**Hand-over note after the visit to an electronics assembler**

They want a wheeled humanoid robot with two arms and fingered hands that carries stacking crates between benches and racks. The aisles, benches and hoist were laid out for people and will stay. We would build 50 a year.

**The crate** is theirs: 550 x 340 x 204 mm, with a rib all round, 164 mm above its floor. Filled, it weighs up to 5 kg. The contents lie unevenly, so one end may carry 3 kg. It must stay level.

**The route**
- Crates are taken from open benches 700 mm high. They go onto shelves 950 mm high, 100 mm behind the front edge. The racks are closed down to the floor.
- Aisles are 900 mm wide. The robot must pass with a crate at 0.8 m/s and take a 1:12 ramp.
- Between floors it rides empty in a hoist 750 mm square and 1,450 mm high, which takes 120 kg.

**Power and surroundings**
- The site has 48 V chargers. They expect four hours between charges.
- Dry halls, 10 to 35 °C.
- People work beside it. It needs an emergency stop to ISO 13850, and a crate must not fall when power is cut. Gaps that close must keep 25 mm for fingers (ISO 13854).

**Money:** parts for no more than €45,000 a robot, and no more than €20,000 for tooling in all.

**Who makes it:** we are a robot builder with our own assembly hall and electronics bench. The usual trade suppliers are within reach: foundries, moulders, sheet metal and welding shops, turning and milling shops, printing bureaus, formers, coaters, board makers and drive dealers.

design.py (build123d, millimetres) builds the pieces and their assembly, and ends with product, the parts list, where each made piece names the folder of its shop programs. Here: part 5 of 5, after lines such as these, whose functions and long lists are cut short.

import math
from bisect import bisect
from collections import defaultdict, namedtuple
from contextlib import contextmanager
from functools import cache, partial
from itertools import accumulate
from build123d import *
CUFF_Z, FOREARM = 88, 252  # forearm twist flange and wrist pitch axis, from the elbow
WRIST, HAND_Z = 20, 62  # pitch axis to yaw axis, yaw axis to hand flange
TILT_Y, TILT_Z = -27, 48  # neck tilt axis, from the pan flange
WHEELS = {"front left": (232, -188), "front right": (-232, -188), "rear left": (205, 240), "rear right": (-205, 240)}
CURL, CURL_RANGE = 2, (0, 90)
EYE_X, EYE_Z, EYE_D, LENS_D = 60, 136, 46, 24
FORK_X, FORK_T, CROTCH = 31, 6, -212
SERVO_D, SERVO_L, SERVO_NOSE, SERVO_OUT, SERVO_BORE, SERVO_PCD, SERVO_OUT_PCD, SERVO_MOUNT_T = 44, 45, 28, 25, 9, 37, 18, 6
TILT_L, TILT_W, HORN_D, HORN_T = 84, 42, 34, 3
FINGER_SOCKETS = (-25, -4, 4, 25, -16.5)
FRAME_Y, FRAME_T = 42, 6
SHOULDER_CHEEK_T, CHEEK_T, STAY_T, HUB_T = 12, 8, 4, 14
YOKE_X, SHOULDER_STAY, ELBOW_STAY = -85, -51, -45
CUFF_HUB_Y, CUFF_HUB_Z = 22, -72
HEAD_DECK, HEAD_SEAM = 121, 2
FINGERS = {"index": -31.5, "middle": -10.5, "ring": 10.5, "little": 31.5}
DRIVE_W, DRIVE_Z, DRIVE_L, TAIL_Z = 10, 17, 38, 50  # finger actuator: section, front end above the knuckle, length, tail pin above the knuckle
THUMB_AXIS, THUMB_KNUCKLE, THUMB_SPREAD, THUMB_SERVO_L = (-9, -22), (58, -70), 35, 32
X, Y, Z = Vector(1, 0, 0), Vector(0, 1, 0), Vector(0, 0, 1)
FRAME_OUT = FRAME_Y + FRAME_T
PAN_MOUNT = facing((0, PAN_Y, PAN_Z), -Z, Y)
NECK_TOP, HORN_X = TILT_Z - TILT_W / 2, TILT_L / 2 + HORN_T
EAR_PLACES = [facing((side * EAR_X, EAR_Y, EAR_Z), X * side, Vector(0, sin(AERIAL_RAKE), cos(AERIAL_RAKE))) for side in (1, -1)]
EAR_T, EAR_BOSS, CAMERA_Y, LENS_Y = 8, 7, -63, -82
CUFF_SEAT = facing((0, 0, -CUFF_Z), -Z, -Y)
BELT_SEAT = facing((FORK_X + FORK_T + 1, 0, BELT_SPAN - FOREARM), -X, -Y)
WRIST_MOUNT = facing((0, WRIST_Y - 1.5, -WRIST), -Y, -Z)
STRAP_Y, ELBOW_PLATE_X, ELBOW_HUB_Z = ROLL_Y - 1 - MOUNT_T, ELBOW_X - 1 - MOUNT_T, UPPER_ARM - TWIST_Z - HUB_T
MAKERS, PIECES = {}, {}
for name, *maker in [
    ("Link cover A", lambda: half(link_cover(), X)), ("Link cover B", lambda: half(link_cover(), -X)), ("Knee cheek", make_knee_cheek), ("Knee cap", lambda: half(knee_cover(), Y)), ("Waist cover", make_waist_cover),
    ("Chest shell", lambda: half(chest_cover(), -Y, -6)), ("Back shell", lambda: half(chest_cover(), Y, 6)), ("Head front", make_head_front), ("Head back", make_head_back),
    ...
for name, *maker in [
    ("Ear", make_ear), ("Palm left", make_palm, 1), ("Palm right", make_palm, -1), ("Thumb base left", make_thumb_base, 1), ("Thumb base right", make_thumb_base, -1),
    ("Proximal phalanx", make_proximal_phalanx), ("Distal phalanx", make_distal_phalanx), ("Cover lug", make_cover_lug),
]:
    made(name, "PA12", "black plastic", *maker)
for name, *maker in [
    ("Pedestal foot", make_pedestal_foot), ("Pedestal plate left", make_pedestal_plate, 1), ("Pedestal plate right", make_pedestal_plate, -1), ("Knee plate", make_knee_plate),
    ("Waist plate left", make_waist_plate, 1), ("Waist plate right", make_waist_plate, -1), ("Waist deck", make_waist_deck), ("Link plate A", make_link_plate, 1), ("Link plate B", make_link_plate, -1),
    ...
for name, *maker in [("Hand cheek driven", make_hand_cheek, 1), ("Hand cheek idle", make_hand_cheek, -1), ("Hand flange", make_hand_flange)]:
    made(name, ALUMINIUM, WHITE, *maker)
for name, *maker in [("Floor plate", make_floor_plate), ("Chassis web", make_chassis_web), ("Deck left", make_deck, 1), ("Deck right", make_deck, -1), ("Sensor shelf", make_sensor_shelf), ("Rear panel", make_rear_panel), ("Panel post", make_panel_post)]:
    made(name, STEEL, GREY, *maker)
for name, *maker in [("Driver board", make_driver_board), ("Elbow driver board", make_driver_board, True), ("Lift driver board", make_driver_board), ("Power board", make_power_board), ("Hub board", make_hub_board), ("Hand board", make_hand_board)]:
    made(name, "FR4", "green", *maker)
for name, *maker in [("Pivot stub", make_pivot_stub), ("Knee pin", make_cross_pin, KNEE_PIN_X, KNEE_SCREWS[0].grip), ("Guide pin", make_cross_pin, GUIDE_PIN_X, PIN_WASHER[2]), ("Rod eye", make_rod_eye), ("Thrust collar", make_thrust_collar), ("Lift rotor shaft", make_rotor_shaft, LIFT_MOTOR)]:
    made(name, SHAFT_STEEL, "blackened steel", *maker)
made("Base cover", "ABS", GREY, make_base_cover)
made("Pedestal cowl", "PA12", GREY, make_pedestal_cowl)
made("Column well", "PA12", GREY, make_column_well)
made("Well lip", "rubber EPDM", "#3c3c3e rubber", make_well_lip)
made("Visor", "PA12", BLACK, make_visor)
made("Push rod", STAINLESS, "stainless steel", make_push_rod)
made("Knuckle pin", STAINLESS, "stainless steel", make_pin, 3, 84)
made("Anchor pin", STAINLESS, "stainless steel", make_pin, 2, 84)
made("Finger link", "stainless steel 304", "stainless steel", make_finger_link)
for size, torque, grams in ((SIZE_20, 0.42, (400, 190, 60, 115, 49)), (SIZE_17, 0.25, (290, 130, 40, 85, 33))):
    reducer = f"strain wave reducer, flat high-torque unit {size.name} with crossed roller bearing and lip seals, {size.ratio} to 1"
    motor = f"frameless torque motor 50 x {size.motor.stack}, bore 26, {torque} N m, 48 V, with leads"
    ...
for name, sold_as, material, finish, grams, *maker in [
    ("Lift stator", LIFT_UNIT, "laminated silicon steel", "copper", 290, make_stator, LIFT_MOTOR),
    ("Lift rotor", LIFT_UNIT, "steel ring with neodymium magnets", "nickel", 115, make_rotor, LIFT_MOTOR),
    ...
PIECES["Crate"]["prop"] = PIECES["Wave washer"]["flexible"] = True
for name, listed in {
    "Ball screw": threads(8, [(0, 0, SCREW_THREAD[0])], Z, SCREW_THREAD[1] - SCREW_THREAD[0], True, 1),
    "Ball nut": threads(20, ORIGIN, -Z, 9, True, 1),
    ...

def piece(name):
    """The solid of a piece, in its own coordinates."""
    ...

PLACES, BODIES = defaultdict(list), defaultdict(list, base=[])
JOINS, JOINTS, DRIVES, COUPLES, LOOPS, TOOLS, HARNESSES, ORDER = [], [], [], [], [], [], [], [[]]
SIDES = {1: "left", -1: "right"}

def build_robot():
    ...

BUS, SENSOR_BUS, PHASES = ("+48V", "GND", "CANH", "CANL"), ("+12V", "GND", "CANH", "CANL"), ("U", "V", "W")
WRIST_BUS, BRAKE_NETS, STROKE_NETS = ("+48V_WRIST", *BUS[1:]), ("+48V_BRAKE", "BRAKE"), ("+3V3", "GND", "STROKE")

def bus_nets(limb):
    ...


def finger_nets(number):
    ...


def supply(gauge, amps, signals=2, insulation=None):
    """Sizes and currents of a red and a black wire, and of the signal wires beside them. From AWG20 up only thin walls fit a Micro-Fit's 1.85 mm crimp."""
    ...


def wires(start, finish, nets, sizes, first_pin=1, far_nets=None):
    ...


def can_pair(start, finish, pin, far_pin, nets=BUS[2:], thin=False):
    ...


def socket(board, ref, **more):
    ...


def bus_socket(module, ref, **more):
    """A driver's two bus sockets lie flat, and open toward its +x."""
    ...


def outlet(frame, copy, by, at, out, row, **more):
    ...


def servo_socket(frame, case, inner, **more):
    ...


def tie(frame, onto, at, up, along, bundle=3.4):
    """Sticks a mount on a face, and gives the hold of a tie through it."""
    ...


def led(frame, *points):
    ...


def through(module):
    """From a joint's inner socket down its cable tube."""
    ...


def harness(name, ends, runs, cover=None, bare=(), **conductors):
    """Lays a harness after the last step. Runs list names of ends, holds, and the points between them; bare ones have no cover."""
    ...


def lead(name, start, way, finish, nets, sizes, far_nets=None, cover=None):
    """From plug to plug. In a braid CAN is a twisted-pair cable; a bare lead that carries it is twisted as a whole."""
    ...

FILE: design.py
def wire_head(torso, neck, head, pan, tilt):
    mount, down = neck * Pos(0, TILT_Y, TILT_Z), [(NECK_TOP - 2), 0, 4 - SERVO_L]
    unit = outlet(mount, tilt, "JST PH 4", (TILT_L / 2 - 5.5, TILT_W / 2, 0), Y, Z)
    way = led(neck, *[(2, 0, z) for z in down[::-1]], (12, 8, TILT_Z - 3), (30, 12, TILT_Z))
    lead("neck tilt", servo_socket(torso * PAN_MOUNT, pan, True, fitted_in_place=True), way, unit, BUS, supply(26, 0.3))

    low, middle = tie(torso, "Torso front plate-1", (-16, -FRAME_Y, -66), Y, Z, 3), tie(mount, tilt, (5.5 - TILT_L / 2, TILT_W / 2, 8), Y, (-0.4, 0, 1), 3)
    high = tie(head, "Head bracket-2", (-HORN_X, 10, HEAD_DECK - 34), X, (0, -0.2, 1), 3)
    units = {"camera": outlet(head, "Stereo camera-1", "SMA", (10, CAMERA_Y + 32, EYE_Z + 6), Y, X, keyed="by label")}
    units |= {f"aerial {k}": outlet(head * place, f"Aerial-{k}", "SMA", (0, 0, -EAR_BOSS - 7), -Z, X, keyed="by label") for k, place in enumerate(EAR_PLACES, 1)}
    plugs = {end + " plug": outlet(torso, "Graphics computer-1", "U.FL", (-8 - 8 * k, -FRAME_OUT, -108), Y, X, exit=torso.way(Z), keyed="by label") for k, end in enumerate(units)}
    runs = [[low, *led(neck, *[(-2, 0, z) for z in down[::-1]]), middle, head.at(-34, 30, 50), high], *[[low, plug] for plug in plugs], *[[high, head.at(-16, 8, HEAD_DECK), end] for end in units]]
    harness("head", units | plugs, runs, cables=[{"kind": "micro coax", "d": 1.13, "from": end, "to": end + " plug", "amps": 0.2} for end in units])


def wire_hand(side, palm, board, actuators, swing):
    hand, sizes = SIDES[side], [(f"AWG30 silicone {colour}", amps) for colour, amps in (("red", 0.25), ("black", 0.25), ("white", 0.01), ("yellow", 0.01))]
    for finger, (case, frame) in actuators.items():
        if finger == "thumb":
            number, way = 6, led(palm, (-1, FINGER_SOCKETS[4], -44), (THUMB_AXIS[0], side * (THUMB_AXIS[1] - 6), -47), (-6, side * (THUMB_AXIS[1] - 26), -52))
        else:
            number = 2 + list(FINGERS)[::side].index(finger)
            way = led(palm, (-2.5, side * FINGERS[finger] * 0.93, -54), (-5, side * FINGERS[finger], -72))
        leads = outlet(frame, case, "lead", (-DRIVE_W / 2, 0, DRIVE_Z + 3 - TAIL_Z), -X, Y, pitch=0.9)
        lead(f"{hand} {finger}", socket(board, f"J{number}", keyed="by label"), way, leads, finger_nets(number), sizes)
    leads = outlet(palm, swing, "lead", (THUMB_AXIS[0] + 6, side * THUMB_AXIS[1], -7), X, Y, pitch=0.9)
    lead(hand + " thumb swing", socket(board, "J7"), led(palm, (6, side * THUMB_AXIS[1], -14), (12, -side * 8, -23)), leads, finger_nets(7), sizes)


def wire_upper_arm(hand, upper, elbow, roll, twist, bend, on):
    way = [*led(upper, (13, -40, -34), (-4, -28, -42)), on["bridge tie"], upper.at(-22, -19, -80)]
    lead(hand + " upper arm", bus_socket(roll, "J2"), way, bus_socket(twist, "J2"), BUS, supply(20, 2.5))
    way = [*through(twist), elbow.at(2, 0, ELBOW_HUB_Z - 8), tie(elbow, on["elbow plate"], (ELBOW_PLATE_X, 4, 64), -X, (0, 1, -2), 4.6), *led(elbow, (22, 15, 44), (2, 22, 37), (-28, 17, 32))]
    ends = {"a": bus_socket(twist, "J1"), "b": bus_socket(bend, "J2", fitted_in_place=True)}
    harness(hand + " elbow", ends, [["a", *way, "b"]], wires=wires("a", "b", BUS, supply(20, 2.2, 0)), cables=[can_pair("a", "b", 3, 3, thin=True)])


def wire_forearm(hand, cuff, forearm, wrist, yoke, bend, servos, board, on):
    turn, belted, flex = (partial(servo_socket, frame, case) for frame, case in zip((forearm * CUFF_SEAT, forearm * BELT_SEAT, wrist * WRIST_MOUNT), servos))
    way = [*through(bend), *led(cuff, (55, 0, -12), (44, 0, -44)), tie(cuff, on["cuff hub"], (22, 0, CUFF_HUB_Z + 12), Z, -X, 3), *led(cuff, (4, 0, -53), (0, 0, -66), (0, 0, 6 - CUFF_Z - SERVO_L))]
    lead(hand + " forearm twist", bus_socket(bend, "J1"), way, turn(True, fitted_in_place=True), WRIST_BUS, supply(24, 1.5), BUS)
    lead(hand + " wrist pitch", turn(False), [forearm.at(-5, 36, -157)], belted(False), BUS, supply(24, 1.4))
    way = [forearm.at(-30, 0, -182), tie(forearm, on["inner"], (-FORK_X - FORK_T, 0, CROTCH), -X, -Z, 3), *led(forearm, (-45, 0, 10 - FOREARM), (-34, 0, -FOREARM)), *led(wrist, (-20, 0, 0), (-12, -6, 9), (-5, -17, 15))]
    lead(hand + " wrist yaw", belted(True), way, flex(False, fitted_in_place=True), BUS, supply(24, 1.2))
    lead(hand + " hand", flex(True), led(yoke, (2, -17, -30), (4, -6, 10 - HAND_Z), (3, 0, -4 - HAND_Z)), socket(board, "J1", after=board), BUS, supply(26, 1.05))

def wire_shoulder(side, torso, shoulder, holds, pitch, roll):
    """The arm's lead comes straight from the hub as two loose wires and a thin pair, and lies along 135 mm of the pitch axis between two clamps.
    They are closed with the joint in the middle of its range, so it twists 110 degrees each way: 815 degrees a metre."""
    hand, face = SIDES[side], YOKE_X + HUB_T
    nets, (inner, outer) = bus_nets(hand.upper()), (hold | {"after": hold["by"]} for hold in holds)
    ends = {"hub": socket("Hub board-1", "J2" if side > 0 else "J3", keyed="by label"), "pitch": bus_socket(pitch, "J2"), "roll": bus_socket(roll, "J1", fitted_in_place=True)}
    way = [*led(torso, (side * 28, 2, -48), (side * 14, -12, -26), (side * 11, -10, -8)), inner, *through(pitch)[1:], *led(shoulder, (face - 8, 0, 0), (face + 4, 9, 0)), outer, *led(shoulder, (-52, 52, 0), (-14, 62, 0)), *through(roll)[::-1]]
    harness(hand + " shoulder", ends, [["hub", torso.at(side * 38, 8, -48), "pitch"]], "twisted", [["hub", *way, "roll"]],
            wires=wires("hub", "pitch", nets, supply(18, 4), far_nets=BUS) + wires("hub", "roll", nets, supply(20, 3, 0), 5, BUS), cables=[can_pair("hub", "roll", 7, 3, nets[2:], True)])


ARM_AXES = ("shoulder pitch", "shoulder roll", "upper arm twist", "elbow", "forearm twist", "wrist pitch", "wrist yaw")
REACH = [
    (5.8, 1.25, -1.92, -2.2, 1.57, 3.09, -1.19),
    (12.04, 3.72, -5.8, -5.27, 4.91, 4.99, -3.52),
    (18.67, 5.46, -9.57, -9.21, 7.98, 6.36, -5.16),
    (25.52, 6.48, -13.26, -13.98, 10.72, 7.2, -6.12),
    (32.52, 6.61, -16.58, -19.73, 12.85, 7.58, -6.24),
]


def both(angles):
    return {f"{hand} {axis}": angle for axis, angle in angles for hand in SIDES.values()}


def steer(angle):
    return {corner + " steering": angle for corner in WHEELS}


SHOW = [
    {"move": {"lower lift": 25, "upper lift": 25, "neck tilt": 25}, "seconds": 1.1},
    {"move": {"lower lift": -25, "upper lift": -25, "neck tilt": 0, "roll": 400}, "seconds": 1.8},
    {"move": {"waist yaw": 45, "neck pan": 20, **steer(45), **both([("thumb", -1)])}, "seconds": 1.1},
    *[{"move": both(zip(ARM_AXES, angles)), "seconds": 0.3, "steady": True} for angles in REACH],
    {"move": {"neck pan": 0, "neck tilt": 15, **both([("thumb", -3), *((finger + " finger", -CURL) for finger in FINGERS)])}, "seconds": 0.6},
]


def copies(name):
    return [place * piece(name) for place in PLACES[name]]


if __name__ == "__main__":
    build_robot()
    assembly = Compound(children=[
        *copies("Aerial"),  # Aerial
        *copies("Aerial nut"),  # Aerial nut
        *copies("Anchor pin"),  # Anchor pin
        *copies("Back shell"),  # Back shell
        *copies("Ball nut"),  # Ball nut
        *copies("Ball screw"),  # Ball screw
        *copies("Barrel"),  # Barrel
        *copies("Base cover"),  # Base cover
        *copies("Battery"),  # Battery
        *copies("Bearing 3003 inner"),  # Bearing 3003 inner
        *copies("Bearing 3003 outer"),  # Bearing 3003 outer
        *copies("Bearing 6701 inner"),  # Bearing 6701 inner
        *copies("Bearing 6701 outer"),  # Bearing 6701 outer
        *copies("Bearing 6705 inner"),  # Bearing 6705 inner
        *copies("Bearing 6705 outer"),  # Bearing 6705 outer
        *copies("Bearing 6803 inner"),  # Bearing 6803 inner
        *copies("Bearing 6803 outer"),  # Bearing 6803 outer
        *copies("Bearing 6804 inner"),  # Bearing 6804 inner
        *copies("Bearing 6804 outer"),  # Bearing 6804 outer
        *copies("Bearing 6902 inner"),  # Bearing 6902 inner
        *copies("Bearing 6902 outer"),  # Bearing 6902 outer
        *copies("Board post"),  # Board post
        *copies("Brake"),  # Brake
        *copies("Brake disc"),  # Brake disc
        *copies("Button screw M3x10"),  # Button screw M3x10
        *copies("Button screw M3x8"),  # Button screw M3x8
        *copies("Button screw M4x10"),  # Button screw M4x10
        *copies("Button screw M5x12"),  # Button screw M5x12
        *copies("Cable clamp 3"),  # Cable clamp 3
        *copies("Cable clamp 7"),  # Cable clamp 7
        *copies("Cable liner"),  # Cable liner
        *copies("Cable tube 17"),  # Cable tube 17
        *copies("Cable tube 20"),  # Cable tube 20
        *copies("Cap screw M3x10"),  # Cap screw M3x10
        *copies("Cap screw M3x12"),  # Cap screw M3x12
        *copies("Cap screw M3x16"),  # Cap screw M3x16
        *copies("Cap screw M3x20"),  # Cap screw M3x20
        *copies("Cap screw M3x25"),  # Cap screw M3x25
        *copies("Cap screw M3x30"),  # Cap screw M3x30
        *copies("Cap screw M3x5"),  # Cap screw M3x5
        *copies("Cap screw M3x6"),  # Cap screw M3x6
        *copies("Cap screw M3x8"),  # Cap screw M3x8
        *copies("Cap screw M4x10"),  # Cap screw M4x10
        *copies("Cap screw M4x12"),  # Cap screw M4x12
        *copies("Cap screw M4x14"),  # Cap screw M4x14
        *copies("Cap screw M4x16"),  # Cap screw M4x16
        *copies("Cap screw M4x20"),  # Cap screw M4x20
        *copies("Cap screw M4x30"),  # Cap screw M4x30
        *copies("Cap screw M5x10"),  # Cap screw M5x10
        *copies("Cap screw M5x12"),  # Cap screw M5x12
        *copies("Cap screw M5x14"),  # Cap screw M5x14
        *copies("Cap screw M5x16"),  # Cap screw M5x16
        *copies("Cap screw M5x25"),  # Cap screw M5x25
        *copies("Cap screw M6x12"),  # Cap screw M6x12
        *copies("Cap screw M6x16"),  # Cap screw M6x16
        *copies("Cap screw M8x16"),  # Cap screw M8x16
        *copies("Cap screw M8x20"),  # Cap screw M8x20
        *copies("Charge socket"),  # Charge socket
        *copies("Chassis web"),  # Chassis web
        *copies("Chest shell"),  # Chest shell
        *copies("Circular spline 17"),  # Circular spline 17
        *copies("Circular spline 20"),  # Circular spline 20
        *copies("Clamp post"),  # Clamp post
        *copies("Column well"),  # Column well
        *copies("Control computer"),  # Control computer
        *copies("Cover lug"),  # Cover lug
        *copies("Crate"),  # Crate
        *copies("Crossbar"),  # Crossbar
        *copies("Cuff cover A"),  # Cuff cover A
        *copies("Cuff cover B"),  # Cuff cover B
        *copies("Cuff hub"),  # Cuff hub
        *copies("Deck left"),  # Deck left
        *copies("Deck right"),  # Deck right
        *copies("Distal phalanx"),  # Distal phalanx
        *copies("Dowel 10x20"),  # Dowel 10x20
        *copies("Dowel 2x20"),  # Dowel 2x20
        *copies("Dowel 2x8"),  # Dowel 2x8
        *copies("Dowel 3x10"),  # Dowel 3x10
        *copies("Dowel 3x14"),  # Dowel 3x14
        *copies("Dowel 3x16"),  # Dowel 3x16
        *copies("Dowel 3x20"),  # Dowel 3x20
        *copies("Dowel 5x14"),  # Dowel 5x14
        *copies("Driver board"),  # Driver board
        *copies("Driver post"),  # Driver post
        *copies("Ear"),  # Ear
        *copies("Elbow cheek"),  # Elbow cheek
        *copies("Elbow cover front"),  # Elbow cover front
        *copies("Elbow cover rear"),  # Elbow cover rear
        *copies("Elbow driver board"),  # Elbow driver board
        *copies("Elbow hub"),  # Elbow hub
        *copies("Elbow plate"),  # Elbow plate
        *copies("Elbow stay"),  # Elbow stay
        *copies("End shield"),  # End shield
        *copies("Eye bush"),  # Eye bush
        *copies("Eye spacer"),  # Eye spacer
        *copies("Fan"),  # Fan
        *copies("Finger actuator case"),  # Finger actuator case
        *copies("Finger actuator rod"),  # Finger actuator rod
        *copies("Finger link"),  # Finger link
        *copies("Finger pad"),  # Finger pad
        *copies("Flexspline 17"),  # Flexspline 17
        *copies("Flexspline 20"),  # Flexspline 20
        *copies("Floor plate"),  # Floor plate
        *copies("Floor scanner"),  # Floor scanner
        *copies("Forearm cover inner"),  # Forearm cover inner
        *copies("Forearm cover outer"),  # Forearm cover outer
        *copies("Forearm ring"),  # Forearm ring
        *copies("Fork bridge"),  # Fork bridge
        *copies("Fork plate inner"),  # Fork plate inner
        *copies("Fork plate outer"),  # Fork plate outer
        *copies("Graphics computer"),  # Graphics computer
        *copies("Guide pin"),  # Guide pin
        *copies("Guide spacer"),  # Guide spacer
        *copies("Hand back"),  # Hand back
        *copies("Hand board"),  # Hand board
        *copies("Hand cheek driven"),  # Hand cheek driven
        *copies("Hand cheek idle"),  # Hand cheek idle
        *copies("Hand flange"),  # Hand flange
        *copies("Head back"),  # Head back
        *copies("Head bracket"),  # Head bracket
        *copies("Head deck"),  # Head deck
        *copies("Head front"),  # Head front
        *copies("Hub board"),  # Hub board
        *copies("Idler hub"),  # Idler hub
        *copies("Idler roller"),  # Idler roller
        *copies("Knee cap"),  # Knee cap
        *copies("Knee cheek"),  # Knee cheek
        *copies("Knee pin"),  # Knee pin
        *copies("Knee plate"),  # Knee plate
        *copies("Knuckle pin"),  # Knuckle pin
        *copies("Lidar"),  # Lidar
        *copies("Lift brake"),  # Lift brake
        *copies("Lift brake disc"),  # Lift brake disc
        *copies("Lift driver board"),  # Lift driver board
        *copies("Lift end shield"),  # Lift end shield
        *copies("Lift motor housing"),  # Lift motor housing
        *copies("Lift rotor"),  # Lift rotor
        *copies("Lift rotor shaft"),  # Lift rotor shaft
        *copies("Lift stator"),  # Lift stator
        *copies("Link cover A"),  # Link cover A
        *copies("Link cover B"),  # Link cover B
        *copies("Link plate A"),  # Link plate A
        *copies("Link plate B"),  # Link plate B
        *copies("Lower guide link"),  # Lower guide link
        *copies("Motor housing 17"),  # Motor housing 17
        *copies("Motor housing 20"),  # Motor housing 20
        *copies("Neck plate"),  # Neck plate
        *copies("Neck post"),  # Neck post
        *copies("Output encoder ring"),  # Output encoder ring
        *copies("Palm left"),  # Palm left
        *copies("Palm right"),  # Palm right
        *copies("Panel nut"),  # Panel nut
        *copies("Panel post"),  # Panel post
        *copies("Pedestal cowl"),  # Pedestal cowl
        *copies("Pedestal foot"),  # Pedestal foot
        *copies("Pedestal plate left"),  # Pedestal plate left
        *copies("Pedestal plate right"),  # Pedestal plate right
        *copies("Pin washer"),  # Pin washer
        *copies("Pivot stub"),  # Pivot stub
        *copies("Power board"),  # Power board
        *copies("Power button"),  # Power button
        *copies("Proximal phalanx"),  # Proximal phalanx
        *copies("Push rod"),  # Push rod
        *copies("Range sensor"),  # Range sensor
        *copies("Rear panel"),  # Rear panel
        *copies("Release button"),  # Release button
        *copies("Rod bush"),  # Rod bush
        *copies("Rod eye"),  # Rod eye
        *copies("Rod magnet"),  # Rod magnet
        *copies("Rotor 17"),  # Rotor 17
        *copies("Rotor 20"),  # Rotor 20
        *copies("Rotor encoder ring"),  # Rotor encoder ring
        *copies("Rotor shaft 17"),  # Rotor shaft 17
        *copies("Rotor shaft 20"),  # Rotor shaft 20
        *copies("Sensor shelf"),  # Sensor shelf
        *copies("Servo case"),  # Servo case
        *copies("Servo output"),  # Servo output
        *copies("Servo pulley"),  # Servo pulley
        *copies("Shelf post"),  # Shelf post
        *copies("Shoulder cheek"),  # Shoulder cheek
        *copies("Shoulder cover A"),  # Shoulder cover A
        *copies("Shoulder cover B"),  # Shoulder cover B
        *copies("Shoulder hub"),  # Shoulder hub
        *copies("Shoulder plate"),  # Shoulder plate
        *copies("Shoulder stay"),  # Shoulder stay
        *copies("Stator 17"),  # Stator 17
        *copies("Stator 20"),  # Stator 20
        *copies("Steering actuator"),  # Steering actuator
        *copies("Steering fork"),  # Steering fork
        *copies("Stereo camera"),  # Stereo camera
        *copies("Stop button"),  # Stop button
        *copies("Stop relay"),  # Stop relay
        *copies("Stroke sensor"),  # Stroke sensor
        *copies("Tapping screw 2.2x6.5"),  # Tapping screw 2.2x6.5
        *copies("Tapping screw 2.2x9.5"),  # Tapping screw 2.2x9.5
        *copies("Tapping screw 2.9x13"),  # Tapping screw 2.9x13
        *copies("Thrust collar"),  # Thrust collar
        *copies("Thumb base left"),  # Thumb base left
        *copies("Thumb base right"),  # Thumb base right
        *copies("Thumb servo case"),  # Thumb servo case
        *copies("Thumb servo shaft"),  # Thumb servo shaft
        *copies("Tie mount"),  # Tie mount
        *copies("Tilt servo case"),  # Tilt servo case
        *copies("Tilt servo horns"),  # Tilt servo horns
        *copies("Torso back plate"),  # Torso back plate
        *copies("Torso front plate"),  # Torso front plate
        *copies("Trunnion block"),  # Trunnion block
        *copies("Trunnion bush"),  # Trunnion bush
        *copies("Twist ring"),  # Twist ring
        *copies("Upper arm bridge"),  # Upper arm bridge
        *copies("Upper arm cover A"),  # Upper arm cover A
        *copies("Upper arm cover B"),  # Upper arm cover B
        *copies("Upper arm plate"),  # Upper arm plate
        *copies("Upper arm strap"),  # Upper arm strap
        *copies("Upper guide link"),  # Upper guide link
        *copies("Visor"),  # Visor
        *copies("Waist cover"),  # Waist cover
        *copies("Waist deck"),  # Waist deck
        *copies("Waist plate left"),  # Waist plate left
        *copies("Waist plate right"),  # Waist plate right
        *copies("Waist spacer"),  # Waist spacer
        *copies("Wave generator 17"),  # Wave generator 17
        *copies("Wave generator 20"),  # Wave generator 20
        *copies("Wave washer"),  # Wave washer
        *copies("Well lip"),  # Well lip
        *copies("Wheel"),  # Wheel
        *copies("Wrist belt"),  # Wrist belt
        *copies("Wrist block"),  # Wrist block
        *copies("Wrist cover A"),  # Wrist cover A
        *copies("Wrist cover B"),  # Wrist cover B
        *copies("Wrist pulley"),  # Wrist pulley
        *copies("Wrist shaft"),  # Wrist shaft
        *copies("Yaw plate"),  # Yaw plate
    ])
    product = {
        "name": "Wheeled humanoid with folding column",
        "yearly": 50,
        "pieces": PIECES,
        "bodies": BODIES,
        "joins": JOINS,
        "joints": JOINTS,
        "loops": LOOPS,
        "couples": COUPLES,
        "drives": DRIVES,
        "tools": TOOLS,
        "rolls": {"along": [0, -1, 0], "wheels": [[corner + " wheel", f"Wheel-{k}"] for k, corner in enumerate(WHEELS, 1)]},
        "harnesses": HARNESSES,
        "order": ORDER[0],
        "show": SHOW,
        "spec": {"grams": 97000 + PIECES["Crate"]["grams"], "volts": 48},
    }
